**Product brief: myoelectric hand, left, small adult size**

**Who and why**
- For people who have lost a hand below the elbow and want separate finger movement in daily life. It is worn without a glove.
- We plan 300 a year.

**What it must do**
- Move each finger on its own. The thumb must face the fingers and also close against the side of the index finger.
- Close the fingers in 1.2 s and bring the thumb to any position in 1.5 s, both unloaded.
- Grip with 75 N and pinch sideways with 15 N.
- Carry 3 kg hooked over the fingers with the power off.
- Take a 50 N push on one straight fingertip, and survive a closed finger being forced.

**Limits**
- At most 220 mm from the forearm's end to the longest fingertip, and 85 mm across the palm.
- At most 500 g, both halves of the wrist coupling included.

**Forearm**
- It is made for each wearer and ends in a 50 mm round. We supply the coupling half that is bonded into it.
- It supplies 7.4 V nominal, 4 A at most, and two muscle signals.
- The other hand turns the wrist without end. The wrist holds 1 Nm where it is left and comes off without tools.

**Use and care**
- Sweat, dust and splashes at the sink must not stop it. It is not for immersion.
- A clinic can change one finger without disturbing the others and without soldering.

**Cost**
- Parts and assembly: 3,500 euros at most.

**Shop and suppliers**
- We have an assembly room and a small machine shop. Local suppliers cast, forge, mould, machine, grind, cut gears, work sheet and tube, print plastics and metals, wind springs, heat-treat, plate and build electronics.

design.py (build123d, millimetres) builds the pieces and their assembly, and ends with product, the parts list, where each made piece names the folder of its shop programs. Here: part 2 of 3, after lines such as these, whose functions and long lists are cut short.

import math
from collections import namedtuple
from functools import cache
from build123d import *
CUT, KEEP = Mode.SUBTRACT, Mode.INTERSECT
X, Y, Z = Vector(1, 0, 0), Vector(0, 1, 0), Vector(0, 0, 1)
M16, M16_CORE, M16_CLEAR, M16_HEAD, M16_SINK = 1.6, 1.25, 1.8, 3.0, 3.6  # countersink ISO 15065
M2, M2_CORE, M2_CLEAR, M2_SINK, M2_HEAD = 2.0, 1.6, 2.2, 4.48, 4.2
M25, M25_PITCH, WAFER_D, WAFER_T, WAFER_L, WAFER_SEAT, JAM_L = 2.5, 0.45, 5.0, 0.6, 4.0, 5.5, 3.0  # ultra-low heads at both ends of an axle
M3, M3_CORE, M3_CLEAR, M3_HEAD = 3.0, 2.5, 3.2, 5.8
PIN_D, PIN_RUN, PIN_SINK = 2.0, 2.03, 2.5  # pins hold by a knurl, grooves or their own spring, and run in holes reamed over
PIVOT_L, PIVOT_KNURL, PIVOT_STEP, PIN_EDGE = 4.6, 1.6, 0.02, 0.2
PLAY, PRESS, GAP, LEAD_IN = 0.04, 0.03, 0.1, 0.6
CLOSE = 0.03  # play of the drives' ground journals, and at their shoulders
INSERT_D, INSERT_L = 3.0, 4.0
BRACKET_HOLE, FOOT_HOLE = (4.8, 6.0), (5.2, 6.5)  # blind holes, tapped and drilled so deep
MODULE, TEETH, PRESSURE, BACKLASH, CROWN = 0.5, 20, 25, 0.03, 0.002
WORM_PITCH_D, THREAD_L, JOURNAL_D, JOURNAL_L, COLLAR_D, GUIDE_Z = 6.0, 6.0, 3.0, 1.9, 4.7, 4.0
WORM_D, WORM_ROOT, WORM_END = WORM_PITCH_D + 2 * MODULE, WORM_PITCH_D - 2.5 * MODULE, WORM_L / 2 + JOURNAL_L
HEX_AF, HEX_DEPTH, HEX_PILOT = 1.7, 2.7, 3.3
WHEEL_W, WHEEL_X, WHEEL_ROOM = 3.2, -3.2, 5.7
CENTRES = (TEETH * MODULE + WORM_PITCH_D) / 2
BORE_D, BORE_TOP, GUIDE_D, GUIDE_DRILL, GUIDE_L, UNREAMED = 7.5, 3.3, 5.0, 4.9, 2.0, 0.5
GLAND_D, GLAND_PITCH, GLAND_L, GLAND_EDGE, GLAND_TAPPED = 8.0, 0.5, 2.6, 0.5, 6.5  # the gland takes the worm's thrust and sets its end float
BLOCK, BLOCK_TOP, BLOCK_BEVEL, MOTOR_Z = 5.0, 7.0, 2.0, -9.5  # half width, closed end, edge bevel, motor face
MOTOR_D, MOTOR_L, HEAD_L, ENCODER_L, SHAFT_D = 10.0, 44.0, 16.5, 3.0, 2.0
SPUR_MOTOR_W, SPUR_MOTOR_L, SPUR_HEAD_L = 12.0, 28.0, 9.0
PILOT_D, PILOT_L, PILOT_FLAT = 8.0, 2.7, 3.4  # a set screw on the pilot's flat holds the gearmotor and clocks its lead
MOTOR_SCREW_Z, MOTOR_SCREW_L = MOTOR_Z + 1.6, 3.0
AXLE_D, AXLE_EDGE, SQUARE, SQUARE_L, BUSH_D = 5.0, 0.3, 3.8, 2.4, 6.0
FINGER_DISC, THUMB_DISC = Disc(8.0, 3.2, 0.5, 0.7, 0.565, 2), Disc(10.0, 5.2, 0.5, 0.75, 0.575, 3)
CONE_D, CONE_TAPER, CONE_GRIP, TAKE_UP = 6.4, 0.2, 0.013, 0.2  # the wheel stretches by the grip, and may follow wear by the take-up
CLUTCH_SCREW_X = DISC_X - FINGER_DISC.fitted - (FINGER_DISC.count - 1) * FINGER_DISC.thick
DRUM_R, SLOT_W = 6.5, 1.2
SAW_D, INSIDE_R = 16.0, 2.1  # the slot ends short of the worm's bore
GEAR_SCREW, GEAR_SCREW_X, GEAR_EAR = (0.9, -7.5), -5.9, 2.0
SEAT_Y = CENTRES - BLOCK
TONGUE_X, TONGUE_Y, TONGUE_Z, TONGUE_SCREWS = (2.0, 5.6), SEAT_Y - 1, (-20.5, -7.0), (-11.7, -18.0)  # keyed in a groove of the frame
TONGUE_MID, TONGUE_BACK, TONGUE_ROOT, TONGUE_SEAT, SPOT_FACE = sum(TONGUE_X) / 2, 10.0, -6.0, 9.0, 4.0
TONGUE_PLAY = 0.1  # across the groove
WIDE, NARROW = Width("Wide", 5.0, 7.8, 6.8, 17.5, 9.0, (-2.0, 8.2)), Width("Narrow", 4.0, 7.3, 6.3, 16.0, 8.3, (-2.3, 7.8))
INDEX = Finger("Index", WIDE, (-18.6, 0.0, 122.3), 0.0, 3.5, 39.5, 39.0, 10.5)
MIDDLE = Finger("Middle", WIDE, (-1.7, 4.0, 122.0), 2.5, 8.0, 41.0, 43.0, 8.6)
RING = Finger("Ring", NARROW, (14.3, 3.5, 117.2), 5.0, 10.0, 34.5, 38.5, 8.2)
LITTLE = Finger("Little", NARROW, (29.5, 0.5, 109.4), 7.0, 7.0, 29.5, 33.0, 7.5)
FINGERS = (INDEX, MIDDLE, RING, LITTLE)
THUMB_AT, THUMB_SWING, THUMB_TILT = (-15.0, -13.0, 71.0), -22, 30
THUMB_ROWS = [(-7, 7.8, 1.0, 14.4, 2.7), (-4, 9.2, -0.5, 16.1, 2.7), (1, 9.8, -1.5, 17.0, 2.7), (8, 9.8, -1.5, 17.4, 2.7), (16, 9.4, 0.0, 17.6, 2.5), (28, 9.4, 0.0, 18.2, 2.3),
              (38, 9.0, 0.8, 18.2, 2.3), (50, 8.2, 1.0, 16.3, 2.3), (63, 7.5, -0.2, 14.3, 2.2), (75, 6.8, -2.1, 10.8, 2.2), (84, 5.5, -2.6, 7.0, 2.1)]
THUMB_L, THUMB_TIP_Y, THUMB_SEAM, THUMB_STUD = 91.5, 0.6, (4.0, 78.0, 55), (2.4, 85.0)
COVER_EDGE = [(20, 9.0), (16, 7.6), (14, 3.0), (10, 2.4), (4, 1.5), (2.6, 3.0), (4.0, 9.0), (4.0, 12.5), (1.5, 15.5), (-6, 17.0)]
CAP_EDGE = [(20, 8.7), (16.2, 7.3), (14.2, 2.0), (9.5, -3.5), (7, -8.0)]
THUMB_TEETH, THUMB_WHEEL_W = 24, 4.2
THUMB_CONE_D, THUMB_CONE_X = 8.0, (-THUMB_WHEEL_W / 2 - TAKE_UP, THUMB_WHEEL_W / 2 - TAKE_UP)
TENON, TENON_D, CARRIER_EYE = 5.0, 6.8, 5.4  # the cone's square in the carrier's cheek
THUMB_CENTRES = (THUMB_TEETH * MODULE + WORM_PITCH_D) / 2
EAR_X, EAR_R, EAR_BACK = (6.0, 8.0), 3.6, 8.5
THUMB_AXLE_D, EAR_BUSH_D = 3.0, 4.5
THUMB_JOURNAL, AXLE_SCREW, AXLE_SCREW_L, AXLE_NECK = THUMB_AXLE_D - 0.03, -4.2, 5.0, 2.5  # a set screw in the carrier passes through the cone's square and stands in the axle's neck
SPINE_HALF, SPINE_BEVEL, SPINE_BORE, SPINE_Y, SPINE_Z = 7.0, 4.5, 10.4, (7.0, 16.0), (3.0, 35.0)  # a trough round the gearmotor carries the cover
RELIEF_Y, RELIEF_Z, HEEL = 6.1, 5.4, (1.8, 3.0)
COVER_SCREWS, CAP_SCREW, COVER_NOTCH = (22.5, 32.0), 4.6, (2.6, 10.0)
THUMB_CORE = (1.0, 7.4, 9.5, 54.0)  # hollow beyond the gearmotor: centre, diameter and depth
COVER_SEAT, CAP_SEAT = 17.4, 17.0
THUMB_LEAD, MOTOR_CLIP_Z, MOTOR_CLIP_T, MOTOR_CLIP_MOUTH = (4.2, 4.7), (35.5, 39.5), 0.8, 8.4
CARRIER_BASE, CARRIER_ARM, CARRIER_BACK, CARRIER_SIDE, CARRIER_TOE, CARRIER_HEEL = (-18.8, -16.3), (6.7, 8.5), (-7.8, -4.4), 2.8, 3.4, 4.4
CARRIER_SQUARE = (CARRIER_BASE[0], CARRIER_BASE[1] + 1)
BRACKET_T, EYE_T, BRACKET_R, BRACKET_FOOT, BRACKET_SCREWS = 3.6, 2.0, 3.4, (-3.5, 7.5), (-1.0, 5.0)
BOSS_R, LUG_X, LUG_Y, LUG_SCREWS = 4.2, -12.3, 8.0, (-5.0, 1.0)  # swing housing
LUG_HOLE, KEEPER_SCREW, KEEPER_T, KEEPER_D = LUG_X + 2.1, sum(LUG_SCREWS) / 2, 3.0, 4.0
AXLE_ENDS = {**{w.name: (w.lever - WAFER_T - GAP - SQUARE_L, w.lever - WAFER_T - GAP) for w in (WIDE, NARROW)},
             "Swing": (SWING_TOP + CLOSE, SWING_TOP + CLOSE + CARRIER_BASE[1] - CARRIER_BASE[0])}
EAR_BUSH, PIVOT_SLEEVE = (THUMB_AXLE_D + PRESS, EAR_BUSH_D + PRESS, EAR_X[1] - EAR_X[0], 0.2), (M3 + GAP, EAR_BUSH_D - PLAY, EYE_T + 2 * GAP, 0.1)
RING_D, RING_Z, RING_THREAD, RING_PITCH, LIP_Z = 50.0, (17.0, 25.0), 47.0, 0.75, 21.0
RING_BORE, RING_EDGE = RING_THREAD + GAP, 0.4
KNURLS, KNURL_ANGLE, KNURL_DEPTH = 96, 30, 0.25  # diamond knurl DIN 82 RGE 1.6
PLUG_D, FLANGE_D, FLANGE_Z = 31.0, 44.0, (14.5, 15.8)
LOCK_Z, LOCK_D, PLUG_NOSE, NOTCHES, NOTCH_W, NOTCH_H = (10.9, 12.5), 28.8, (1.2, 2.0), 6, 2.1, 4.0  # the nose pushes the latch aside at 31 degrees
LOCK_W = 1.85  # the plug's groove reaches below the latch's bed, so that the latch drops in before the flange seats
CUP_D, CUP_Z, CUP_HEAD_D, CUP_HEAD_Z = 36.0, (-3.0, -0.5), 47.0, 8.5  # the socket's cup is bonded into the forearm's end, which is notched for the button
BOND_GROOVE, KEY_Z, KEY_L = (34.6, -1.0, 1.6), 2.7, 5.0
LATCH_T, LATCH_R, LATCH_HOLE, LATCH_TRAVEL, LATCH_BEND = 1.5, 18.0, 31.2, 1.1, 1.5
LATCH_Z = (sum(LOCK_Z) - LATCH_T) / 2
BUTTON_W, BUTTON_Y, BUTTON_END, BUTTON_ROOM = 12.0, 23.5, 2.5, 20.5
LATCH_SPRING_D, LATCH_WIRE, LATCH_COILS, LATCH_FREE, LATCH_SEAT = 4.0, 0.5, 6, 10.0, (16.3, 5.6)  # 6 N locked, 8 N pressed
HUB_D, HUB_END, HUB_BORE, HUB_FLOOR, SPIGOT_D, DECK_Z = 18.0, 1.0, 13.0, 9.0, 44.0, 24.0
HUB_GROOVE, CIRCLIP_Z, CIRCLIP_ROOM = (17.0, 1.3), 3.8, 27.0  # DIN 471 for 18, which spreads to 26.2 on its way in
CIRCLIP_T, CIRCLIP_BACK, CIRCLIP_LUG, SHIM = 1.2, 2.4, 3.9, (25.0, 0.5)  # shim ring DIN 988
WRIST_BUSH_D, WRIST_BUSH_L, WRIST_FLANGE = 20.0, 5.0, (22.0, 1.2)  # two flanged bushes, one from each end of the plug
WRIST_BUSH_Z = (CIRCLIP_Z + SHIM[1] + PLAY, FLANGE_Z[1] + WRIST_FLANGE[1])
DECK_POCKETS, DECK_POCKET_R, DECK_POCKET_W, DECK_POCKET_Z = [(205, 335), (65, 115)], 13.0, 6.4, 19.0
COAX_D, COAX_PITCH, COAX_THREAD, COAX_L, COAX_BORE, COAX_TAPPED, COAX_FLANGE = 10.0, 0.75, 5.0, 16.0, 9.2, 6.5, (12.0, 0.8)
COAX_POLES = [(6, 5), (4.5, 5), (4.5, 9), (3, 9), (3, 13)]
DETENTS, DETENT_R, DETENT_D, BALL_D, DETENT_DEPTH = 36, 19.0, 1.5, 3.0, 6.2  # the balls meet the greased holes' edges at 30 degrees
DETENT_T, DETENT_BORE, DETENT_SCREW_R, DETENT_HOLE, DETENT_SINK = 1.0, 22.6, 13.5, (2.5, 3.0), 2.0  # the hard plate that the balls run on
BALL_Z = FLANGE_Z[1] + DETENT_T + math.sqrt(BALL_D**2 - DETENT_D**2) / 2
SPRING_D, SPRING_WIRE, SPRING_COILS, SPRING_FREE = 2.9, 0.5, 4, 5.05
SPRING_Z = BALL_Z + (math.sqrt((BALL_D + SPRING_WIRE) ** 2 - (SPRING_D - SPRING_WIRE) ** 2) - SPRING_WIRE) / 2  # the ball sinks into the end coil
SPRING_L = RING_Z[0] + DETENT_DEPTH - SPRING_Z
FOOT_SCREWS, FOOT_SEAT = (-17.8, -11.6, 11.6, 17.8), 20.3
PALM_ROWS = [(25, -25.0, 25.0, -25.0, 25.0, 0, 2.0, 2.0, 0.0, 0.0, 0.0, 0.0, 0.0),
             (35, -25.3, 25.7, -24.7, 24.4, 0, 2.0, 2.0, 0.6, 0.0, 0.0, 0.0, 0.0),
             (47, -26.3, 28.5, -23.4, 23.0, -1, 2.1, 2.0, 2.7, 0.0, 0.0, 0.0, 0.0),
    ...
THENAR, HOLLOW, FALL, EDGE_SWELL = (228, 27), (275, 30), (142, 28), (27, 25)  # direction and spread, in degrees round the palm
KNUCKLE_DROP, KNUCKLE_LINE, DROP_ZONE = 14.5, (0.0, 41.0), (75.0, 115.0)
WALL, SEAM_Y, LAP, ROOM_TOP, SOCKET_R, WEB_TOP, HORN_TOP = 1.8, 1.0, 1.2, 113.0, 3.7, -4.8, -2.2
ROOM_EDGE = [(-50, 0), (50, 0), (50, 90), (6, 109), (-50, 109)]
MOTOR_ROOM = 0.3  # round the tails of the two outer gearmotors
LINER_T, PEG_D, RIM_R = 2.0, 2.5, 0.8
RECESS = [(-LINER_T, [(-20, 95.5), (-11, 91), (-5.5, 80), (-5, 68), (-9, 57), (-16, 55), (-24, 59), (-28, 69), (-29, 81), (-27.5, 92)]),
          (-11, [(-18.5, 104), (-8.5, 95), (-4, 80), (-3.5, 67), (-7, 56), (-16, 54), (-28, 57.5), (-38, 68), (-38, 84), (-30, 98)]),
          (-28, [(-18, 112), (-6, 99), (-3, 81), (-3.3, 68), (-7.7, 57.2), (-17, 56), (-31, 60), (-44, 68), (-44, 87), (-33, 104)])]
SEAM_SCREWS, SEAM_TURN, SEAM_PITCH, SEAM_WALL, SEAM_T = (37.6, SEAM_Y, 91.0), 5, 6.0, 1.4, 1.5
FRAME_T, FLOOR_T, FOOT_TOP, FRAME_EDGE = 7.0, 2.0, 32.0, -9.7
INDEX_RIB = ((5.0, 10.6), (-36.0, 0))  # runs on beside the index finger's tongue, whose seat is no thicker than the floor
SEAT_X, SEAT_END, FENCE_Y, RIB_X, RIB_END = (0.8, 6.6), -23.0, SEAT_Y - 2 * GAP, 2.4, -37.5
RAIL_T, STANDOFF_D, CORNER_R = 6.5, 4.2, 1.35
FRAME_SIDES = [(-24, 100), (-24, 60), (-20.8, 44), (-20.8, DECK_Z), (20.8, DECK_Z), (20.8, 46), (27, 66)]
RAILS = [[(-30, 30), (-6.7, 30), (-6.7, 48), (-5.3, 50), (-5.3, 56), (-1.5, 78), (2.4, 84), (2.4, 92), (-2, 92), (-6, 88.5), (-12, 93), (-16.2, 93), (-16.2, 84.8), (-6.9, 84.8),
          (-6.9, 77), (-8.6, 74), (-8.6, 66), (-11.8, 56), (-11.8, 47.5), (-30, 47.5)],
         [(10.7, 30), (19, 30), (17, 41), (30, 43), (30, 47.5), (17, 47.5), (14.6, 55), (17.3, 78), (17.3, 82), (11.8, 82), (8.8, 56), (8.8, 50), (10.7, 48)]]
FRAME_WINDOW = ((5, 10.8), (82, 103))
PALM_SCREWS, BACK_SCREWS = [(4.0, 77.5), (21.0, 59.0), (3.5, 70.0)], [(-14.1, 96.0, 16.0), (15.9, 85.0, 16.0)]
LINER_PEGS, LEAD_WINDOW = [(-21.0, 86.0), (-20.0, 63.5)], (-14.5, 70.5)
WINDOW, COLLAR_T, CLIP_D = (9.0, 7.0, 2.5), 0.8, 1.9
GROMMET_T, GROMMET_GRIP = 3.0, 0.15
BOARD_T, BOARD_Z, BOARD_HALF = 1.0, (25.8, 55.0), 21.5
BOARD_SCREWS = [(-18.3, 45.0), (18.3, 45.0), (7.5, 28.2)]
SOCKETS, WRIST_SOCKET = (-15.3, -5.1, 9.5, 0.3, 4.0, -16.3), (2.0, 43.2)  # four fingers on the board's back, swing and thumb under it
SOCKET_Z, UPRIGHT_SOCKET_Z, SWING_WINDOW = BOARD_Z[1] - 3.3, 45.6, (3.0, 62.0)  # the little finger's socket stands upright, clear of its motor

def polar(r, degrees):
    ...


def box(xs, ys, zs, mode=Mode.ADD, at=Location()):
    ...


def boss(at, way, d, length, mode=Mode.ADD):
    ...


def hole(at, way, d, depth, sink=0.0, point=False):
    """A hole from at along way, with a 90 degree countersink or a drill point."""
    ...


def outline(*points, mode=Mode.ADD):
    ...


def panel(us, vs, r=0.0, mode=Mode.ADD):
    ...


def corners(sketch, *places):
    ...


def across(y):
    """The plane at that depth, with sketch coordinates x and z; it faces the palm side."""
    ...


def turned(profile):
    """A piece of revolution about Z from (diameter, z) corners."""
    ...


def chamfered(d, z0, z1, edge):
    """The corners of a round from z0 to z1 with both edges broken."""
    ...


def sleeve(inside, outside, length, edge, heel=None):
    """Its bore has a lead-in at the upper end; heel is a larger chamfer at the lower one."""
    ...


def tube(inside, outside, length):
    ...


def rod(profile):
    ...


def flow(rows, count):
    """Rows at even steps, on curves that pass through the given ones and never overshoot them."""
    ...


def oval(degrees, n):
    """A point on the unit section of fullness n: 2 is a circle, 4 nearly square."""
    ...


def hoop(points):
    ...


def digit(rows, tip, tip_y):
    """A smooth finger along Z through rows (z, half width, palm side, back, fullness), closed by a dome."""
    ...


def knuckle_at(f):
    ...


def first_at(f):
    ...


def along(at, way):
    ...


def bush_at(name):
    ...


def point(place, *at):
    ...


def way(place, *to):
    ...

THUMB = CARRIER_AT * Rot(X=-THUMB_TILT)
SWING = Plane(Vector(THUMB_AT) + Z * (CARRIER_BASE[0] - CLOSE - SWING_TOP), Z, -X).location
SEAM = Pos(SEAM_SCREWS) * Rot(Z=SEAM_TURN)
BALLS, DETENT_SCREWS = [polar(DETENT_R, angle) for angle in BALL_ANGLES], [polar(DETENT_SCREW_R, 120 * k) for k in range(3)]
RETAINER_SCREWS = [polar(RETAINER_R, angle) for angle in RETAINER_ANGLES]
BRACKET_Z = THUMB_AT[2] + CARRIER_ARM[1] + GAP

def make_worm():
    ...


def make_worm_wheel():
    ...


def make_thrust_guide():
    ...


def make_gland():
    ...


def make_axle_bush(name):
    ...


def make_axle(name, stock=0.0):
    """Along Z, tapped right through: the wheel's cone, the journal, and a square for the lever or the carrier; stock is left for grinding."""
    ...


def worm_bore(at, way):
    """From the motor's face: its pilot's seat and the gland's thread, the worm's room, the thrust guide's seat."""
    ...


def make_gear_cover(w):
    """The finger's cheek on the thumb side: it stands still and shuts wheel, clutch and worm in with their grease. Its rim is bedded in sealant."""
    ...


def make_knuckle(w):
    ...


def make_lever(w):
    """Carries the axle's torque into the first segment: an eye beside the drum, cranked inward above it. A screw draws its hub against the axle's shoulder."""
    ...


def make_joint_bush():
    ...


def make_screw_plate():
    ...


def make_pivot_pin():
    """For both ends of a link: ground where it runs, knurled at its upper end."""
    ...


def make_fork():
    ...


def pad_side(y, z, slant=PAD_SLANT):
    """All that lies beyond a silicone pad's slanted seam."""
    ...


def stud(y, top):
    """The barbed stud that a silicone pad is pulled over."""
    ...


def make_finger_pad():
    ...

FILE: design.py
def make_wheel_keeper():
    """Screwed to the swing housing's lug; the clutch screw's head stands on it."""
    under = WHEEL_X - BLOCK - GAP
    with BuildPart() as part:
        box((LUG_X, under), (LUG_Y - KEEPER_T, LUG_Y), (KEEPER_SCREW - 2.5, BOSS_R))
        box((LUG_X, under), (-KEEPER_D / 4, LUG_Y), (KEEPER_SCREW + M2_HEAD / 2, BOSS_R))
        boss((under, 0, 0), X, KEEPER_D, CLUTCH_SCREW_X - WAFER_T - TAKE_UP - under)
        hole((LUG_HOLE, LUG_Y, KEEPER_SCREW), -Y, M2_CLEAR, KEEPER_T)
    return part.part


def make_carrier():
    """A C round the thumb's heel: its base sits on the swing axle, its arm under the bracket, and its cheek holds the clutch cone."""
    (z0, z1), (z2, z3), (y0, y1), cheek, half = CARRIER_BASE, CARRIER_ARM, CARRIER_BACK, THUMB_CONE_X[0], EAR_X[0] - GAP
    with BuildPart() as part:
        with BuildSketch(Plane.YZ) as side:
            outline((CARRIER_TOE, z0), (CARRIER_TOE, z1), (-1.6, z1), (y1, -8), (y1, 0), (CARRIER_SIDE, 0), (CARRIER_SIDE, z3), (-4.6, z3), (y0, 1), (y0, -8.6),
                    (-CARRIER_HEEL, z1), (-CARRIER_HEEL, z0))
            Circle(CARRIER_EYE)
            fillet(corners(side, (-1.6, z1), (y1, -3.1), (CARRIER_SIDE, 4.6)), INSIDE_R)
            fillet(corners(side, (y1, -8), (y0, 1), (y0, -8.6), (-4.6, z3), (-CARRIER_HEEL, z1)), 2.5)
        extrude(amount=half, both=True)
        hole((cheek, 0, 0), X, 2 * z2, 9)  # its back stays as a guard over the wheel's idle teeth
        box((CARRIER_SIDE, 9), (-9, 9), (z1, z3), CUT)
        box((CARRIER_TOE, 9), (-SQUARE / 2, 9), (z0, z1), CUT)
        box((-9, cheek), (-TENON / 2, TENON / 2), (-TENON / 2, TENON / 2), CUT)
        hole((AXLE_SCREW, 0, z3), -Z, M16, z3)
        hole((0, 0, z3), -Z, M3, z3 - z2)
        box((-SQUARE / 2, SQUARE / 2), (-SQUARE / 2, SQUARE / 2), CARRIER_SQUARE, CUT)
    return part.part


def make_bracket():
    reach = -THUMB_AT[1]
    with BuildPart() as part:
        with BuildSketch():
            Circle(BRACKET_R)
            outline((-BRACKET_R, 0), polar(BRACKET_R, -20), (BRACKET_FOOT[1], reach - LINER_T), (BRACKET_FOOT[1], reach), (BRACKET_FOOT[0], reach))
        extrude(amount=BRACKET_T)
        box((-9, 9), (-9, BRACKET_R), (EYE_T, BRACKET_T), CUT)
        hole((0, 0, EYE_T), -Z, EAR_BUSH_D, EYE_T, EAR_BUSH_D + LEAD_IN / 2)
        for x in BRACKET_SCREWS:
            hole((x, reach, BRACKET_T / 2), -Y, M2, BRACKET_HOLE[0])
            hole((x, reach, BRACKET_T / 2), -Y, M2_CORE, BRACKET_HOLE[1], point=True)
    return part.part


def make_thumb_axle():
    ends, z0, z1 = chamfered(THUMB_JOURNAL, -EAR_X[1], EAR_X[1], AXLE_EDGE), AXLE_SCREW - M16 / 2, AXLE_SCREW + M16 / 2
    return rod([*ends[:2], (THUMB_JOURNAL, z0), (AXLE_NECK, z0), (AXLE_NECK, z1), (THUMB_JOURNAL, z1), *ends[2:]])


def make_pivot_sleeve():
    return sleeve(*PIVOT_SLEEVE)


def make_ear_bush():
    return sleeve(*EAR_BUSH)


def spine_section(z, play=0.0):
    half, (front, back) = SPINE_HALF + play, SPINE_Y
    with BuildSketch(Plane.XY.offset(z)) as section:
        panel((-half, half), (front - play, back))
        chamfer(section.vertices().group_by(Axis.Y)[-1], SPINE_BEVEL)
    return section.sketch


def housing_side(play=0.0):
    """The thumb housing's barrel from the side, up to the foot of the spine; its heel is bevelled to clear the carrier."""
    front, back, end = THUMB_CENTRES - BLOCK, THUMB_CENTRES + BLOCK + play, -BLOCK_TOP - play
    return [(front, end), (back - HEEL[0], end), (back, end + HEEL[1]), (back, SPINE_Z[0] - 5 - play), (SPINE_Y[1], SPINE_Z[0] - 2 * play), (front, SPINE_Z[0] - 2 * play)]


def make_thumb_housing():
    front, face = THUMB_CENTRES - BLOCK, -MOTOR_Z
    with BuildPart() as part:
        with BuildSketch(Plane.YZ):
            outline(*housing_side())
        extrude(amount=BLOCK, both=True)
        extrude(spine_section(SPINE_Z[0]), amount=SPINE_Z[1] - SPINE_Z[0])
        with BuildSketch(Plane.XY.offset(SPINE_Z[0])):  # the spine's bevels run on along the barrel
            for side in (-1, 1):
                outline((side * SPINE_HALF, SPINE_Y[1] - SPINE_BEVEL), (side * SPINE_HALF, SPINE_Y[1]), (side * (SPINE_HALF - SPINE_BEVEL), SPINE_Y[1]))
        extrude(amount=-2 * BLOCK, mode=CUT)
        with BuildSketch(Plane.YZ):
            Circle(EAR_R)
            outline(polar(EAR_R, 140), (front, face), (EAR_BACK, face), (EAR_BACK, 0), (front, -EAR_R), (0, -EAR_R))
        extrude(amount=EAR_X[1], both=True)
        box((-EAR_X[0], EAR_X[0]), (-9, front), (-12, 12), CUT)
        with BuildSketch(Plane.YZ):  # a radius at the root of the spine's edges
            panel((SPINE_Y[0] - INSIDE_R, SPINE_Y[0]), (face, face + INSIDE_R))
            with Locations((SPINE_Y[0] - INSIDE_R, face + INSIDE_R)):
                Circle(INSIDE_R, mode=CUT)
        extrude(amount=SPINE_HALF, both=True)
        hole((0, THUMB_CENTRES, face), Z, SPINE_BORE, SPINE_Z[1])
        with BuildSketch(across(RELIEF_Y)):
            panel((-EAR_X[0], EAR_X[0]), (-RELIEF_Z, RELIEF_Z), 1.6)
        extrude(amount=RELIEF_Y, mode=CUT)
        for side in (-1, 1):
            hole(X * side * EAR_X[1], X * -side, EAR_BUSH_D, EAR_X[1], EAR_BUSH_D + LEAD_IN)
        worm_bore((0, THUMB_CENTRES, face), -Z)
        hole((0, SPINE_Y[1], -MOTOR_SCREW_Z), -Y, M2, BLOCK)
        for z in (CAP_SCREW, *COVER_SCREWS):
            hole((0, SPINE_Y[1], z), -Y, M16, BLOCK)
    return part.part


@cache
def thumb_shell():
    """The thumb's skin, hollowed for the housing, the gearmotor and its lead."""
    with BuildPart() as part:
        add(digit(THUMB_ROWS, THUMB_L, THUMB_TIP_Y))
        with BuildSketch(Plane.YZ):
            outline((-5, -BLOCK_TOP - GAP), *housing_side(GAP)[1:-1], (SPINE_Y[1], 0.2 - MOTOR_Z), (-5, 0.2 - MOTOR_Z))
        barrel = extrude(amount=BLOCK + GAP, both=True, mode=Mode.PRIVATE)
        add(barrel & extrude(spine_section(-9, GAP), amount=20, mode=Mode.PRIVATE), mode=CUT)
        box((-BLOCK - GAP, BLOCK + GAP), (-5, THUMB_CENTRES), (-9, 0.2 - MOTOR_Z), CUT)
        extrude(spine_section(SPINE_Z[1] + 0.3, GAP / 2), amount=SPINE_Z[0] - SPINE_Z[1] - 1.8, mode=CUT)
        box((-SPINE_HALF - GAP, SPINE_HALF + GAP), (SPINE_Y[0] - INSIDE_R, THUMB_CENTRES), (-MOTOR_Z, INSIDE_R - MOTOR_Z), CUT)
        with BuildSketch(Plane.YZ):
            outline((-5, 0.2 - MOTOR_Z), (EAR_BACK + 0.2, 0.2 - MOTOR_Z), (EAR_BACK + 0.2, -0.2), (-5, -9))
        extrude(amount=EAR_X[1] + GAP, both=True, mode=CUT)
        with BuildSketch(Plane.XY.offset(-MOTOR_Z)):
            with Locations((0, THUMB_CENTRES)):
                Circle(MOTOR_D / 2 + 0.5)
                SlotCenterPoint((2, -2), (3.5, -3.5), 4.6)
        extrude(amount=MOTOR_L + 1, mode=CUT)
        hole((*THUMB_CORE[:2], -MOTOR_Z), Z, *THUMB_CORE[2:])
        for at, d in (((0, THUMB_CENTRES), MOTOR_D), (THUMB_LEAD, CLIP_D)):
            hole((*at, -MOTOR_Z), Z, d + 2 * MOTOR_CLIP_T + 0.4, MOTOR_CLIP_Z[1] + MOTOR_Z + 0.3)
        with BuildSketch(Plane.YZ.offset(1.5)):
            outline((5, 9), (5, 26), (2.6, 26), (2.6, 17), (-2, 17), (-2, 9))
        extrude(amount=4.5, mode=CUT)
    return part.part


def make_motor_clip():
    """Slides onto the thumb's gearmotor from its tail, and presses the lead against it."""
    with BuildPart() as part:
        with BuildSketch(Plane.XY.offset(MOTOR_CLIP_Z[0])):
            for wall, mode in ((MOTOR_CLIP_T, Mode.ADD), (0, CUT)):
                with Locations((0, THUMB_CENTRES)):
                    Circle(MOTOR_D / 2 - GAP + wall, mode=mode)
                with Locations(THUMB_LEAD):
                    Circle(CLIP_D / 2 + wall, mode=mode)
            panel((-MOTOR_CLIP_MOUTH / 2, MOTOR_CLIP_MOUTH / 2), (THUMB_CENTRES, SPINE_Y[1]), mode=CUT)
        extrude(amount=MOTOR_CLIP_Z[1] - MOTOR_CLIP_Z[0])
    return part.part


def make_thumb_cover():
    with BuildPart() as part:
        add(thumb_shell())
        with BuildSketch(Plane.YZ):
            outline(*COVER_EDGE, (-6, -9), (20, -9))
        extrude(amount=12, both=True, mode=CUT)
        add(pad_side(*THUMB_SEAM), mode=CUT)
        add(stud(*THUMB_STUD))
        box((-COVER_NOTCH[0] / 2, COVER_NOTCH[0] / 2), (THUMB_CENTRES, 20), (0, COVER_NOTCH[1]), CUT)  # notch over the gearmotor's set screw
        for z in COVER_SCREWS:
            hole((0, COVER_SEAT, z), -Y, M16_CLEAR, 3, M16_SINK)
            hole((0, COVER_SEAT, z), Y, M16_SINK, 3)
    return part.part


def make_thumb_cap():
    with BuildPart() as part:
        add(thumb_shell())
        with BuildSketch(Plane.YZ):
            outline(*CAP_EDGE, (20, -8))
        extrude(amount=12, both=True, mode=KEEP)
        hole((0, CAP_SEAT, CAP_SCREW), -Y, M16_CLEAR, 3, M16_SINK)
        hole((0, CAP_SEAT, CAP_SCREW), Y, M16_SINK, 3)
    return part.part


def make_thumb_pad():
    with BuildPart() as part:
        add(thumb_shell())
        add(pad_side(*THUMB_SEAM), mode=KEEP)
        add(stud(*THUMB_STUD), mode=CUT)
    return part.part


# ---------------------------------------------------------------- palm

def ease(v, span):
    t = min(max((v - span[0]) / (span[1] - span[0]), 0), 1)
    return t * t * (3 - 2 * t)


def palm_point(row, degrees):
    z, x0, x1, front, back, mid, n_front, n_back, ball, hollow, lean, fall, edge = row
    u, v = oval(degrees, n_front if degrees > 180 else n_back)
    swell, dip, slope, rise = (math.exp(-(((degrees - at) / spread) ** 2)) for at, spread in (THENAR, HOLLOW, FALL, EDGE_SWELL))
    dx, dy = polar(ball * swell, THENAR[0])
    y = mid + v * (back - mid if v > 0 else mid - front) + dy + hollow * dip
    x = (x0 + x1 + (x1 - x0) * u) / 2 + dx - lean * y * (3 - u) / 4
    return Vector(x, y, z - KNUCKLE_DROP * ease(x, KNUCKLE_LINE) * ease(z, DROP_ZONE)) - Vector(polar(fall * slope, FALL[0])) + Vector(polar(edge * rise, EDGE_SWELL[0]))


@cache
def palm_body(wall=0.0):
    """The palm's skin; with wall, the room that far inside it, which ends under the knuckles."""
    rows = flow(PALM_ROWS, 32)
    rings = [[palm_point(row, (105 + 15 * k) % 360) for k in range(24)] for row in rows]
    if wall:
        inward = lambda i, k: (rings[i + 1][k] - rings[max(i - 1, 0)][k]).cross(rings[i][(k + 1) % 24] - rings[i][k - 1]).normalized()
        rings = [[p + inward(i, k) * wall for k, p in enumerate(ring)] for i, ring in enumerate(rings) if rows[i][0] < ROOM_TOP]
        room = Solid.make_loft([hoop(ring) for ring in ([(p.X, p.Y, LIP_Z) for p in rings[0]], *rings, [(p.X, p.Y, ROOM_TOP + 2) for p in rings[-1]])])
        return room & Solid.extrude(Face(Wire.make_polygon([(x, -40, z) for x, z in ROOM_EDGE])), Y * 80)
    hoops = [hoop(ring) for ring in rings]
    return Solid(Shell([*Shell.make_loft(hoops).faces(), Face(hoops[0]), Face.make_surface(hoops[-1])])).fix()


def recess_outline(points, y, grow):
    spots = [Vector(x, y, z) for x, z in points]
    return hoop([p + (spots[(k + 1) % len(spots)] - spots[k - 1]).cross(Y).normalized() * grow for k, p in enumerate(spots)])


def recess(grow=0.0):
    return Solid.make_loft([recess_outline(points, y, grow) for y, points in RECESS])


@cache
def palm_hull():
    """Both shells as one, with the sockets of the fingers and the recess of the thumb."""
    with BuildPart() as part:
        add(palm_body())
        add(recess(), mode=CUT)
        fillet(part.edges().sort_by_distance((THUMB_AT[0], RECESS[-1][0], THUMB_AT[2]))[0], RIM_R)
        add(palm_body(WALL) - recess(WALL), mode=CUT)
        add(turned([(SPIGOT_D + 0.2, LIP_Z), (RING_THREAD - 0.2, LIP_Z), (RING_THREAD - 0.2, RING_Z[1]), (RING_D - 2, RING_Z[1]), (RING_D - 2, RING_Z[1] + 0.5),
                    (RING_THREAD + 0.4, RING_Z[1] + 1.5), (SPIGOT_D + 0.2, DECK_Z + 0.5)]))
        for f in FINGERS:
            half, place = f.width.root + 0.3, knuckle_at(f)
            with BuildSketch(Plane(place * across(DRUM_R + 0.5).location)):
                panel((-half, half), (-DRUM_R - 0.7, 30), SOCKET_R)
            extrude(amount=30, mode=CUT)
            with BuildSketch(Plane(place).offset(BLOCK_TOP + 0.3)):  # room for the worm's barrel
                x0, x1, y1 = WHEEL_X - BLOCK - 0.3, WHEEL_X + BLOCK + 0.3, CENTRES + BLOCK + 0.3
                y0 = SEAM_Y + GAP / 2 - f.at[1]
                outline((x0, y0), (x1, y0), (x1, y1 - BLOCK_BEVEL), (x1 - BLOCK_BEVEL, y1), (x0 + BLOCK_BEVEL, y1), (x0, y1 - BLOCK_BEVEL))
            extrude(amount=-22, mode=CUT)
            box((x0, TONGUE_X[0]), (GEAR_SCREW[0] - GEAR_EAR - 0.4, SEAT_Y), (MOTOR_Z - 5, 0), CUT, place)  # and for the gear cover's lug
            box((0, TONGUE_X[1] + 0.3), (y0, TONGUE_BACK + 0.3), (TONGUE_Z[0] - 1, -1), CUT, place)
            for z in TONGUE_SCREWS:
                head, r = TONGUE_SEAT + M16 + 0.2, M16_HEAD / 2 + 0.15
                hole(point(place, TONGUE_MID, head, z), -Y, 2 * r, 12.5)
                box((0, TONGUE_MID), (head - 12.5, head), (z - 2 * r, z + r), CUT, place)
            if f is not INDEX:
                box((x0 - 2.5, 0), (y0, CENTRES + 0.4), (TONGUE_Z[0], BLOCK_TOP + 0.3), CUT, place)
        box((0, 20), (-20, DRUM_R + 0.5), (HORN_TOP, 20), CUT, knuckle_at(LITTLE))  # the outer wall ends before the socket thins it
        for f in (INDEX, LITTLE):
            add(knuckle_at(f) * Pos(WHEEL_X, CENTRES, MOTOR_Z - MOTOR_L - MOTOR_ROOM) * Solid.make_cylinder(MOTOR_D / 2 + MOTOR_ROOM, MOTOR_L / 2), mode=CUT)
        extrude(frame_face(0.3), amount=FRAME_T + 0.6, dir=Y, mode=CUT)
        with BuildSketch(Plane.XY.offset(THUMB_AT[2] + CARRIER_BASE[0] - 0.5)):  # way for the carrier
            with Locations(THUMB_AT[:2]):
                panel((-7.8, 9.0), (-7.3, 14), 5.5)
        extrude(amount=8.6, mode=CUT)
        add(SWING * along((WHEEL_X - WHEEL_W / 2 - 0.4, 0, 0), X) * Solid.make_cylinder(WHEEL_ROOM + 0.2, WHEEL_W + 0.8), mode=CUT)
        box((WHEEL_X - BLOCK - 0.3, 0), (SEAT_Y - 0.3, CENTRES), (0, BLOCK_TOP + 0.3), CUT, SWING)
        box((-SEAM_WALL, -0.8), (-4.6, 5.2), (-2.3, 2.3), at=SEAM)
        box((-4, -SEAM_WALL), (-5.5, 5.5), (-2.5, 2.5), CUT, SEAM)
        for side in (-1, 1):
            at, out = point(SEAM, 0, side * SEAM_PITCH / 2, 0), Vector(way(SEAM, 1, 0, 0))
            hole(at, -out, M16_CLEAR, 3, M16_SINK)
            hole(at, out, M16_SINK, 3)
    return part.part


def lap(play):
    """The inner half of the wall runs on past the seam as a lip."""
    return Solid.make_box(100, LAP + play + 1, 50 + 4 * play, Plane((-50, SEAM_Y - 1, 30 - 2 * play))) & palm_body(WALL / 2 + GAP / 2 - play)


def make_palm_shell():
    with BuildPart() as part:
        add(palm_hull())
        add(Solid.make_box(100, 40, 150, Plane((-50, SEAM_Y, 0))) - lap(0), mode=CUT)
        for f in FINGERS[:3]:  # the webs between the fingers end below the knuckles
            box((0, 2 * f.width.root), (-20, 20), (WEB_TOP, 20), CUT, knuckle_at(f))
        for x, z in PALM_SCREWS:
            add(Solid.make_cylinder(INSERT_D + 0.2, 30, Plane((x, 0, z), z_dir=-Y)) & palm_body(WALL / 2 + GAP / 2))
            hole((x, 0, z), -Y, INSERT_D, INSERT_L + 1.5)
    return part.part


def make_back_shell():
    with BuildPart() as part:
        add(palm_hull())
        box((-50, 50), (-40, SEAM_Y + GAP), (0, 150), CUT)
        add(lap(GAP), mode=CUT)
        for x, z, seat in BACK_SCREWS:
            post = turned([(0, FRAME_T), (4.4, FRAME_T), (4.4, seat - 2.5), (6.4, seat - 1), (6.4, 30), (0, 30)])
            add(along((x, 0, z), Y) * post & palm_body(WALL / 2 + GAP / 2))
            hole((x, FRAME_T, z), Y, M2_CLEAR, 20)
            hole((x, seat, z), Y, M2_HEAD, 10)
    return part.part


def lead_way(at, grow, ys, mode=CUT):
    with BuildSketch(across(ys[1])) as window:
        with Locations(at):
            RectangleRounded(WINDOW[0] + 2 * grow, WINDOW[1] + 2 * grow, WINDOW[2] + grow)
    extrude(window.sketch, amount=ys[1] - ys[0], mode=mode)


def make_recess_liner():
    x = THUMB_AT[0]
    with BuildPart() as part:
        extrude(Face(recess_outline(RECESS[0][1], -LINER_T, 0.6)), amount=LINER_T, dir=Y)
        add(palm_body(WALL + 0.2), mode=KEEP)
        box((x + BRACKET_FOOT[0] - 0.2, x + BRACKET_FOOT[1] + 0.2), (-3, 1), (BRACKET_Z - 0.2, BRACKET_Z + BRACKET_T + 0.2), CUT)
        lead_way(LEAD_WINDOW, COLLAR_T, (0, GROMMET_T), Mode.ADD)  # a collar through the frame holds the grommet
        lead_way(LEAD_WINDOW, 0, (-LINER_T, GROMMET_T))
        for px, pz in LINER_PEGS:
            boss((px, 0, pz), Y, PEG_D - 0.2, FLOOR_T)
    return part.part

def make_seam_plate():
    with BuildPart() as part:
        with BuildSketch():
            SlotCenterToCenter(SEAM_PITCH, 4.4)
            with GridLocations(SEAM_PITCH, 0, 2, 1):
                Circle(M16 / 2, mode=CUT)
        extrude(amount=SEAM_T)
    return part.part


def on_frame(f, x, z):
    at = point(knuckle_at(f), x, 0, z)
    return at[0], at[2]


def frame_face(grow=0.0):
    crest = [on_frame(LITTLE, SEAT_X[1], TONGUE_Z[0] - 3), on_frame(LITTLE, SEAT_X[1], FRAME_EDGE)]
    for lower, upper in ((LITTLE, RING), (RING, MIDDLE)):
        step = on_frame(upper, SEAT_X[1] + 0.8, FRAME_EDGE)
        crest += [(step[0] - 0.4, on_frame(lower, -8, FRAME_EDGE)[1]), step]
    crest += [on_frame(INDEX, 0, FRAME_EDGE - 0.2)]
    with BuildSketch(across(-grow)) as face:
        outline(*FRAME_SIDES, *crest)
        fillet(corners(face, crest[2], crest[4], FRAME_SIDES[2], FRAME_SIDES[5]), INSIDE_R)
        if grow:
            offset(amount=grow, kind=Kind.INTERSECTION)
            panel((-40, 40), (0, 92), mode=CUT)
    return face.sketch


KNUCKLE_SCREWS = [on_frame(f, TONGUE_MID, z) for f in FINGERS for z in TONGUE_SCREWS]
SWING_MOUNTS, BRACKET_MOUNTS = [tuple(point(SWING, LUG_HOLE, 0, z)[::2]) for z in LUG_SCREWS], [(THUMB_AT[0] + x, BRACKET_Z + BRACKET_T / 2) for x in BRACKET_SCREWS]


def make_frame():
    """A ribbed tray: a foot on the wrist plate, rails with three pads under the board, and a grooved seat for each finger."""
    with BuildPart() as part:
        with BuildSketch(across(RAIL_T)):
            panel((-30, 30), (DECK_Z, FOOT_TOP))
            for rail in RAILS:
                outline(*rail)
        extrude(amount=RAIL_T)
        for x, z in BOARD_SCREWS:
            boss((x, 0, z), Y, STANDOFF_D, FRAME_T)
        for f in FINGERS:
            box((SEAT_X[0], SEAT_X[1] + (f is LITTLE)), (-f.at[1], FENCE_Y), (SEAT_END, 0), at=knuckle_at(f))
        for f, left in ((INDEX, RIB_X), (MIDDLE, SEAT_X[0]), (RING, SEAT_X[0])):
            box((left, SEAT_X[1]), (-f.at[1], FRAME_T - f.at[1]), (RIB_END, SEAT_END), at=knuckle_at(f))
        box(INDEX_RIB[0], (0, RAIL_T), INDEX_RIB[1], at=knuckle_at(INDEX))
        box((-40, 40), (0, FLOOR_T), (0, 130))
        extrude(frame_face(), amount=FRAME_T, dir=Y, mode=KEEP)
        with BuildSketch(across(FRAME_T)):  # a window for lightness, and ways for the leads of wrist, thumb and swing motor
            panel(*FRAME_WINDOW, INSIDE_R)
            panel((-4.5, 4.5), (DECK_Z - 1, 40))
            panel((WRIST_SOCKET[0] - 8.7, WRIST_SOCKET[0] + 8.7), (FOOT_TOP, 48), INSIDE_R)
            panel((WRIST_SOCKET[0] - 7.3, WRIST_SOCKET[0] + 7.3), (FOOT_TOP - 2, 40), CORNER_R)
        extrude(amount=FRAME_T, mode=CUT)
        lead_way(LEAD_WINDOW, COLLAR_T + 0.2, (0, FLOOR_T))
        lead_way(SWING_WINDOW, 0, (0, FLOOR_T))
        for f in FINGERS:
            with BuildSketch(Plane(knuckle_at(f) * across(TONGUE_Y).location)):
                panel((TONGUE_X[0] - TONGUE_PLAY / 2, TONGUE_X[1] + TONGUE_PLAY / 2), (SEAT_END + 1, 0), CORNER_R)
            extrude(amount=-FRAME_T, mode=CUT)
        for places, y in ((SWING_MOUNTS, RAIL_T), ([*BRACKET_MOUNTS, *PALM_SCREWS], FLOOR_T)):
            for x, z in places:
                hole((x, y, z), -Y, M2_CLEAR, y, M2_SINK)
        for d, places in ((M16, KNUCKLE_SCREWS), (PEG_D, LINER_PEGS), (M2, [*BOARD_SCREWS, *BACK_SCREWS])):
            for x, z, *_ in places:
                hole((x, 0, z), Y, d, FRAME_T)
        for x in FOOT_SCREWS:
            hole((x, FRAME_T / 2, DECK_Z), Z, M3, FOOT_HOLE[0])
            hole((x, FRAME_T / 2, DECK_Z), Z, M3_CORE, FOOT_HOLE[1], point=True)
    return part.part


def make_lead_grommet():
    """Shuts the liner's window round the thumb's lead, and grips it; its slit closes as it is pressed in."""
    with BuildPart() as part:
        with BuildSketch():
            RectangleRounded(WINDOW[0] + 2 * GROMMET_GRIP, WINDOW[1] + 2 * GROMMET_GRIP, WINDOW[2] + GROMMET_GRIP)
            Circle(CLIP_D / 2 - GAP, mode=CUT)
            panel((-GAP, GAP), (-WINDOW[1], 0), mode=CUT)
        extrude(amount=GROMMET_T)
    return part.part


def motor_nets(name):
    """The swing counts on one encoder line only: its worm turns no other way than it is driven."""
    return [f"{name}_M1", f"{name}_M2", "GND", "+3V3_AWAKE", f"{name}_A", f"{name}_B"][:5 if name == "SWING" else 6]


def board_outline(inset=0.0):
    z0, z1, half = BOARD_Z[0] + inset, BOARD_Z[1] - inset, BOARD_HALF - inset
    return [(-half, z1), (-half, z0 + 2), (1 - half, z0), (half - 1, z0), (half, z0 + 2), (half, z1)]


def make_main_board():
    with BuildPart() as part:
        with BuildSketch():
            outline(*board_outline())
            with Locations(*[(-x, z) for x, z in BOARD_SCREWS]):
                Circle(M2_CLEAR / 2, mode=CUT)
        extrude(amount=BOARD_T)
    return part.part


# ---------------------------------------------------------------- wrist

def plate_profile():
    """From the hub's end up to the deck."""
    z0, hub = RING_Z[0], HUB_D - PLAY
    return [(hub - 0.8, HUB_END), (hub, HUB_END + 0.4), (hub, z0), (RING_THREAD - 1, z0),
            (RING_THREAD, z0 + 0.5), (RING_THREAD, LIP_Z), (SPIGOT_D, LIP_Z), (SPIGOT_D, DECK_Z - 0.4), (SPIGOT_D - 0.8, DECK_Z)]


def make_wrist_plate():
    z0 = RING_Z[0]
    with BuildPart() as part:
        add(rod(plate_profile()))
        add(Pos(Z=CIRCLIP_Z - HUB_GROOVE[1]) * tube(HUB_GROOVE[0], HUB_D, HUB_GROOVE[1]), mode=CUT)
        hole((0, 0, HUB_FLOOR), Z, HUB_BORE, DECK_Z)
        with BuildSketch(Plane.XY.offset(DECK_POCKET_Z)):
            for start, end in DECK_POCKETS:
                SlotArc(Edge.make_circle(DECK_POCKET_R, start_angle=start, end_angle=end), DECK_POCKET_W)
        extrude(amount=DECK_Z, mode=CUT)
        hole((0, 0, HUB_END), Z, COAX_BORE, DECK_Z)
        hole((0, 0, HUB_END), Z, COAX_D, COAX_TAPPED)
        for x in FOOT_SCREWS:
            hole((x, FRAME_T / 2, z0), Z, M3_CLEAR, 9)
            hole((x, FRAME_T / 2, z0), Z, M3_HEAD, FOOT_SEAT - z0)
        for at in BALLS:
            hole((*at, z0), Z, BALL_D + GAP, DETENT_DEPTH)
    return part.part


def plug_profiles():
    """Outside and bore, from the lower end up."""
    (z0, z1), seat = FLANGE_Z, WRIST_BUSH_Z[0] + WRIST_FLANGE[1]
    return ([(PLUG_D - 2 * PLUG_NOSE[0], 0), (PLUG_D - PLAY, PLUG_NOSE[1]), (PLUG_D - PLAY, z0), (FLANGE_D - 0.6, z0), (FLANGE_D, z0 + 0.3), (FLANGE_D, z1)],
            [(CIRCLIP_ROOM + 0.6, 0), (CIRCLIP_ROOM, 0.3), (CIRCLIP_ROOM, seat), (WRIST_BUSH_D + LEAD_IN, seat), (WRIST_BUSH_D, seat + LEAD_IN / 2), (WRIST_BUSH_D, z1)])


def make_wrist_plug():
    outside, bore = plug_profiles()
    with BuildPart() as part:
        add(turned(outside + bore[::-1]))
        add(Pos(Z=LOCK_Z[1] - LOCK_W) * tube(LOCK_D, PLUG_D, LOCK_W), mode=CUT)  # groove for the socket's latch
        with PolarLocations(PLUG_D / 2, NOTCHES):
            Box(9, NOTCH_W, 2 * NOTCH_H, mode=CUT)
        for at in DETENT_SCREWS:
            hole((*at, FLANGE_Z[1]), -Z, M16, DETENT_HOLE[0], DETENT_SINK)
            hole((*at, FLANGE_Z[1]), -Z, M16_CORE, DETENT_HOLE[1], point=True)
    return part.part


def socket_profiles():
    """Outside and bore, from the mouth down."""
    (end, floor), top = CUP_Z, LOCK_Z[1]
    return ([*chamfered(CUP_HEAD_D, CUP_HEAD_Z, top, 0.3)[::-1], (CUP_D, CUP_HEAD_Z), *chamfered(CUP_D, end, 0, 0.5)[1::-1]],
            [(PLUG_D, top), (PLUG_D, floor)])


def make_wrist_socket():
    """The forearm's half of the coupling: a bore for the plug, two keys for its notches, a bed for the latch, and the coaxial plug in its floor."""
    (outside, bore), (groove, level, wide), half = socket_profiles(), BOND_GROOVE, BUTTON_W / 2 + 2 * GAP
    with BuildPart() as part:
        add(turned([*outside, (COAX_D, CUP_Z[0]), (COAX_D, CUP_Z[1]), *bore[::-1]]))
        add(Pos(Z=level) * tube(groove, CUP_HEAD_D, wide), mode=CUT)
        with BuildSketch(Plane.XY.offset(LOCK_Z[0])):
            with Locations((0, LATCH_TRAVEL / 2)):
                SlotOverall(2 * LATCH_R + LATCH_TRAVEL, 2 * LATCH_R + 4 * GAP, 90)
            panel((-half, half), (0, CUP_HEAD_D))
        extrude(amount=9, mode=CUT)
        box((-CUP_HEAD_D, CUP_HEAD_D), (BUTTON_ROOM, CUP_HEAD_D), (0, FLANGE_Z[0]), CUT)
        hole((0, *LATCH_SEAT), Y, LATCH_SPRING_D + 2 * GAP, 9)
        hole((-CUP_D, 0, KEY_Z), X, PIN_D, 2 * CUP_D)
        for at in RETAINER_SCREWS:
            hole((*at, CUP_HEAD_Z), Z, M16, LOCK_Z[1])
    return part.part


def latch_flat(end):
    with BuildSketch() as flat:
        panel((-BUTTON_W / 2, BUTTON_W / 2), (0, end))
        with Locations((0, LATCH_TRAVEL)):
            Circle(LATCH_R)
            Circle(LATCH_HOLE / 2, mode=CUT)
    return flat.sketch


def make_wrist_latch():
    """A ring that its spring holds off centre, in the plug's groove; pressing its button, at the back of the wrist, centres it and frees the hand."""
    y, z = BUTTON_Y - LATCH_BEND, LATCH_Z + LATCH_T
    with BuildPart() as part:
        extrude(Pos(Z=LATCH_Z) * latch_flat(y - 1), amount=LATCH_T)
        with BuildSketch(Plane.YZ) as side:
            outline((y - 1, z), (BUTTON_Y + LATCH_T, z), (BUTTON_Y + LATCH_T, BUTTON_END), (BUTTON_Y, BUTTON_END), (BUTTON_Y, LATCH_Z), (y - 1, LATCH_Z))
            fillet(corners(side, (BUTTON_Y, LATCH_Z)), LATCH_BEND)
            fillet(corners(side, (BUTTON_Y + LATCH_T, z)), LATCH_BEND + LATCH_T)
        extrude(amount=BUTTON_W / 2, both=True)
    return part.part


def make_latch_retainer():
    """The bright ring between forearm and hand: it keeps the latch in its bed, and the plug's flange stands on it."""
    thick = FLANGE_Z[0] - LOCK_Z[1]
    with BuildPart() as part:
        add(tube(PLUG_D + 4 * GAP, CUP_HEAD_D, thick))
        for at in RETAINER_SCREWS:
            hole((*at, thick), -Z, M16_CLEAR, thick, M16_SINK)
    return part.part


def make_latch_spring():
    return tube(LATCH_SPRING_D - 2 * LATCH_WIRE, LATCH_SPRING_D, BUTTON_Y - LATCH_SEAT[0])


def wrist_bush_profile():
    """The outside, from the flange's face."""
    (flange, thick), seat = WRIST_FLANGE, WRIST_BUSH_D + 2 * PRESS
    return [(flange, 0), (flange, thick), (seat, thick), *chamfered(seat, 0, WRIST_BUSH_L, 0.3)[2:]]


def make_wrist_bush():  # sized after pressing
    return turned([(HUB_D, 0.3), (HUB_D + LEAD_IN, 0), *wrist_bush_profile(), (HUB_D, WRIST_BUSH_L)])


def make_detent_plate():
    with BuildPart() as part:
        with BuildSketch():
            Circle(FLANGE_D / 2)
            Circle(DETENT_BORE / 2, mode=CUT)
            with PolarLocations(DETENT_R, DETENTS):
                Circle(DETENT_D / 2, mode=CUT)
        extrude(amount=DETENT_T)
        for at in DETENT_SCREWS:
            hole((*at, DETENT_T), -Z, M16_CLEAR, DETENT_T, M16_SINK)
    return part.part


def make_wrist_ring():
    """It screws up the wrist plate and closes round the lips of both shells."""
    (z0, z1), r = RING_Z, RING_D / 2
    with BuildPart() as part:
        add(turned([(RING_THREAD, z0), *chamfered(RING_D, z0, z1, RING_EDGE), (RING_BORE, z1), (RING_BORE, LIP_Z), (RING_THREAD, LIP_Z)]))
        for hand in (-1, 1):
            with BuildSketch(Plane.XY.offset((z0 + z1) / 2).rotated((hand * KNURL_ANGLE, 0, 0))):
                outline((r - KNURL_DEPTH, 0), (r + KNURL_DEPTH, -2 * KNURL_DEPTH), (r + KNURL_DEPTH, 2 * KNURL_DEPTH))
            groove = extrude(amount=z1 - z0, both=True, mode=Mode.PRIVATE)
            with PolarLocations(0, KNURLS):
                add(groove, mode=CUT, clean=False)
    return part.part


def make_detent_spring():
    return tube(SPRING_D - 2 * SPRING_WIRE, SPRING_D, SPRING_L)


# ---------------------------------------------------------------- bought parts

def motor_pilot():
    boss((0, 0, 0), Z, PILOT_D - CLOSE, PILOT_L)
    box((PILOT_FLAT, PILOT_D), (-PILOT_D, PILOT_D), (0, PILOT_L), CUT)
    hole((0, 0, -2), Z, SHAFT_D + 0.05, PILOT_L + 2)


def make_gearmotor():
    """Pilot on +Z; planetary head, motor and encoder behind its face."""
    d, neck, tail = MOTOR_D, MOTOR_D - 0.4, -MOTOR_L
    with BuildPart() as part:
        add(rod([(neck - 1, tail), (neck, tail + 0.5), (neck, tail + ENCODER_L), (d, tail + ENCODER_L), (d, -0.3 - HEAD_L), (neck, -HEAD_L), (d, 0.3 - HEAD_L), (d, 0)]))
        motor_pilot()
    return part.part


def make_spur_gearmotor():
    """Size N20: an oblong gearbox, a motor with two flats, and the encoder."""
    with BuildPart() as part:
        boss((0, 0, 0), -Z, SPUR_MOTOR_W, SPUR_MOTOR_L - ENCODER_L - 1)
        Box(SPUR_MOTOR_W + 1, MOTOR_D, 2 * SPUR_MOTOR_L, mode=KEEP)
        box((-SPUR_MOTOR_W / 2, SPUR_MOTOR_W / 2), (-MOTOR_D / 2, MOTOR_D / 2), (-SPUR_HEAD_L, 0))
        boss((0, 0, 0), -Z, MOTOR_D - 0.4, SPUR_MOTOR_L)
        motor_pilot()
    return part.part


def make_motor_shaft():
    with BuildPart() as part:
        boss((0, 0, -2), Z, SHAFT_D, PILOT_L + 2)
        with BuildSketch():
            RegularPolygon(HEX_AF / 2 - 0.01, 6, major_radius=False)
        extrude(amount=HEX_DEPTH - WORM_END - MOTOR_Z - 0.2)
    return part.part


def make_screw(d, length, head, high, key, kind="cap", rim=0.0):
    """Countersunk heads lie below z = 0, cap and button heads above."""
    heads = {"cap": [(d, 0), (head, 0), (head, 0.9 * high), (0.92 * head, high), (0, high)],
             "sunk": [(d, (d - head) / 2 - rim), *[(head, -rim)] * (rim > 0), (head, 0), (0, 0)],
             "button": [(d, 0), (head, 0), (head, 0.15 * high), (0.9 * head, 0.42 * high), (0.68 * head, 0.76 * high), (0.42 * head, high), (0, high)],
             "set": [(d, 0), (0, 0)]}
    with BuildPart() as part:
        add(turned([(0, -length), (0.78 * d, -length), (d, 0.11 * d - length), *heads[kind]]))
        with BuildSketch(Plane.XY.offset(high)):
            RegularPolygon(key / 2, 6, major_radius=False)
        extrude(amount=-0.4 * d, mode=CUT)
    return part.part


def make_grooved_pin(length):
    return rod(chamfered(PIN_D, 0, length, PIN_EDGE))  # without its three middle grooves


def make_spring_pin(length):
    with BuildPart() as part:
        add(rod(chamfered(PIN_D, 0, length, PIN_EDGE)))
        hole((0, 0, 0), Z, 0.6 * PIN_D, length)
        box((0, PIN_D), (-0.05, 0.05), (0, length), CUT)
    return part.part


def make_disc_spring(disc):
    """As set: its rim stands on z = 0."""
    return turned([(disc.outside, 0), (disc.outside, disc.thick), (disc.inside, disc.fitted), (disc.inside, disc.fitted - disc.thick)])


def make_circlip():
    inside = HUB_GROOVE[0] / 2
    with BuildPart() as part:
        with BuildSketch():
            Circle(inside + CIRCLIP_LUG)
            panel((0, 20), (-4.8, 4.8), mode=KEEP)
            with Locations((-0.5, 0)):
                Circle(inside + CIRCLIP_BACK - 0.5)
            Circle(inside, mode=CUT)
            panel((0, 20), (-0.8, 0.8), mode=CUT)
            with Locations(*[polar(inside + CIRCLIP_LUG / 2, angle) for angle in (-15, 15)]):
                Circle(1, mode=CUT)
        extrude(amount=CIRCLIP_T)
    return part.part


def make_coaxial_socket():
    """Its flange seats on the hub's end, which sets the height of its poles."""
    flange, thick = COAX_FLANGE
    return turned([(COAX_POLES[0][0], -thick), (flange, -thick), (flange, 0), (COAX_D, 0), (COAX_D, COAX_THREAD), (9, COAX_THREAD), (9, COAX_L), (0, COAX_L),
                   (0, COAX_POLES[-1][1]), *COAX_POLES[::-1]])


def make_coaxial_plug():
    """The coaxial socket's mate, screwed into the wrist socket from the forearm, whose leads plug into its underside."""
    (flange, thick), (end, floor) = COAX_FLANGE, CUP_Z
    poles = [(d - PLAY, HUB_END + z - 0.3) for d, z in COAX_POLES]
    return rod([(flange, end - thick), (flange, end), (COAX_D, end), (COAX_D, floor), (poles[0][0], floor), *poles])


# ---------------------------------------------------------------- assembly

# The six drives (four fingers, thumb swing, thumb flexion): the worm's place with the motor toward -Z, and how far the worm stands turned
BARREL, THUMB_BARREL = Pos(WHEEL_X, CENTRES), Pos(0, THUMB_CENTRES) * Rot(Y=180)
DRIVES = [*[(knuckle_at(f) * BARREL, -TEETH * f.bend) for f in FINGERS], (SWING * BARREL, -TEETH * THUMB_SWING), (THUMB * THUMB_BARREL, THUMB_TEETH * THUMB_TILT)]
WORMS = [place * Rot(Z=turn - 90) for place, turn in DRIVES]
MOTORS = [place * Pos(Z=MOTOR_Z) for place, _ in DRIVES]
PILOTS = [*MOTORS[:5], MOTORS[5] * Rot(Z=90)]  # each with its flat toward +X
AXLES = [*[first_at(f) for f in FINGERS], SWING * Rot(X=THUMB_SWING)]
BOARD_AT = Plane((0, FRAME_T, 0), -X, Y).location
RAISED = Pos(Z=COAX_FLANGE[1] - CUP_Z[0])  # the hand's heights count from the end of its plug, which stands this far above the floor

if __name__ == "__main__":
    worm, guide, gland, wheel, shaft, motor = make_worm(), make_thrust_guide(), make_gland(), make_worm_wheel(), make_motor_shaft(), make_gearmotor()
    knuckle, gear_cover, lever = ({w: make(w) for w in (WIDE, NARROW)} for make in (make_knuckle, make_gear_cover, make_lever))
    axle, bush = ({name: make(name) for name in AXLE_ENDS} for make in (make_axle, make_axle_bush))
    finger_disc, thumb_disc, joint_bush = make_disc_spring(FINGER_DISC), make_disc_spring(THUMB_DISC), make_joint_bush()
    wafer, jam_screw, gear_screw = make_screw(M25, WAFER_L, WAFER_D, WAFER_T, 1.3), make_screw(M25, JAM_L, M25, 0, 1.3, "set"), make_screw(M16, 5, M16_HEAD, M16, 1.5)
    fork, pad, plate, ear_bush, spring, wrist_bush = make_fork(), make_finger_pad(), make_screw_plate(), make_ear_bush(), make_detent_spring(), make_wrist_bush()
    small = {length: make_screw(M16, length, M16_HEAD, 0, 1.1, "sunk", (M16_SINK - M16_HEAD) / 2) for length in (3, 5)}
    sunk = {length: make_screw(M2, length, M2_SINK, 0, 1.3, "sunk") for length in (6, 10)}
    cap = {length: make_screw(M2, length, 3.8, 2, 1.5) for length in (6, 14)}
    knuckle_screw, motor_screw, key_pin = make_screw(M16, 10, M16_HEAD, M16, 1.5), make_screw(M2, MOTOR_SCREW_L, M2, 0, 0.9, "set"), make_spring_pin(KEY_L)
    pivot_pin, joint_pin, tang_pin = make_pivot_pin(), make_grooved_pin(10), make_spring_pin(10)
    foot_screw, insert, ball = make_screw(M3, 8, 5.5, 3, 2.5), turned([(M2, 0), (INSERT_D, 0), (INSERT_D, -INSERT_L), (M2, -INSERT_L)]), Sphere(BALL_D / 2)
    assembly = Compound(children=[
        Pos() * make_wrist_socket(),  # Wrist socket-1
        *[along((side * CUP_D / 2, 0, KEY_Z), X * -side) * key_pin for side in (-1, 1)],  # Key pin
        Pos() * make_coaxial_plug(),  # Coaxial plug-1
        Pos() * make_wrist_latch(),  # Wrist latch-1
        along((0, *LATCH_SEAT), Y) * make_latch_spring(),  # Latch spring-1
        Pos(Z=LOCK_Z[1]) * make_latch_retainer(),  # Latch retainer-1
        *[Pos(*at, FLANGE_Z[0]) * small[5] for at in RETAINER_SCREWS],  # Retainer screw
        Pos() * make_wrist_plug(),  # Wrist plug-1
        *[along(Z * z, inward) * wrist_bush for z, inward in zip(WRIST_BUSH_Z, (Z, -Z))],  # Wrist bush
        Pos(Z=CIRCLIP_Z) * tube(HUB_D, *SHIM),  # Shim ring-1
        Pos(Z=CIRCLIP_Z - CIRCLIP_T) * make_circlip(),  # Hub circlip-1
        Pos() * make_wrist_plate(),  # Wrist plate-1
        Pos() * make_wrist_ring(),  # Wrist ring-1
        Pos(Z=HUB_END) * make_coaxial_socket(),  # Coaxial socket-1
        Pos(Z=FLANGE_Z[1]) * make_detent_plate(),  # Detent plate-1
        *[Pos(*at, FLANGE_Z[1] + DETENT_T) * small[3] for at in DETENT_SCREWS],  # Detent screw
        *[Pos(*at, BALL_Z) * ball for at in BALLS],  # Detent ball
        *[Pos(*at, SPRING_Z) * spring for at in BALLS],  # Detent spring
        Pos() * make_frame(),  # Frame-1
        *[along((x, FRAME_T / 2, FOOT_SEAT), -Z) * foot_screw for x in FOOT_SCREWS],  # Foot screw
        *[knuckle_at(f) * knuckle[WIDE] for f in (INDEX, MIDDLE)],  # Wide knuckle
        *[knuckle_at(f) * knuckle[NARROW] for f in (RING, LITTLE)],  # Narrow knuckle
        *[knuckle_at(f) * along((TONGUE_MID, TONGUE_SEAT, z), Y) * knuckle_screw for f in FINGERS for z in TONGUE_SCREWS],  # Knuckle screw
        *[place * worm for place in WORMS],  # Worm
        *[place * along(Z * (GUIDE_Z + GUIDE_L), -Z) * guide for place, _ in DRIVES],  # Thrust guide
        *[place * Pos(Z=-GUIDE_Z - GLAND_L) * gland for place, _ in DRIVES],  # Thrust gland
        *[place * along((PILOT_FLAT + MOTOR_SCREW_L, 0, MOTOR_SCREW_Z - MOTOR_Z), X) * motor_screw for place in PILOTS],  # Motor screw
        *[place * motor for place in MOTORS[:4]],  # Finger gearmotor
        *[place * Pos(Z=MOTOR_Z) * shaft for place in WORMS[:4]],  # Finger motor shaft
        MOTORS[4] * make_spur_gearmotor(),  # Swing gearmotor-1
        WORMS[4] * Pos(Z=MOTOR_Z) * shaft,  # Swing motor shaft-1
        PILOTS[5] * motor,  # Thumb gearmotor-1
        WORMS[5] * Pos(Z=MOTOR_Z) * shaft,  # Thumb motor shaft-1
        *[knuckle_at(f) * bush_at("Wide") * bush["Wide"] for f in (INDEX, MIDDLE)],  # Wide bush
        *[knuckle_at(f) * bush_at("Narrow") * bush["Narrow"] for f in (RING, LITTLE)],  # Narrow bush
        SWING * bush_at("Swing") * bush["Swing"],  # Swing bush-1
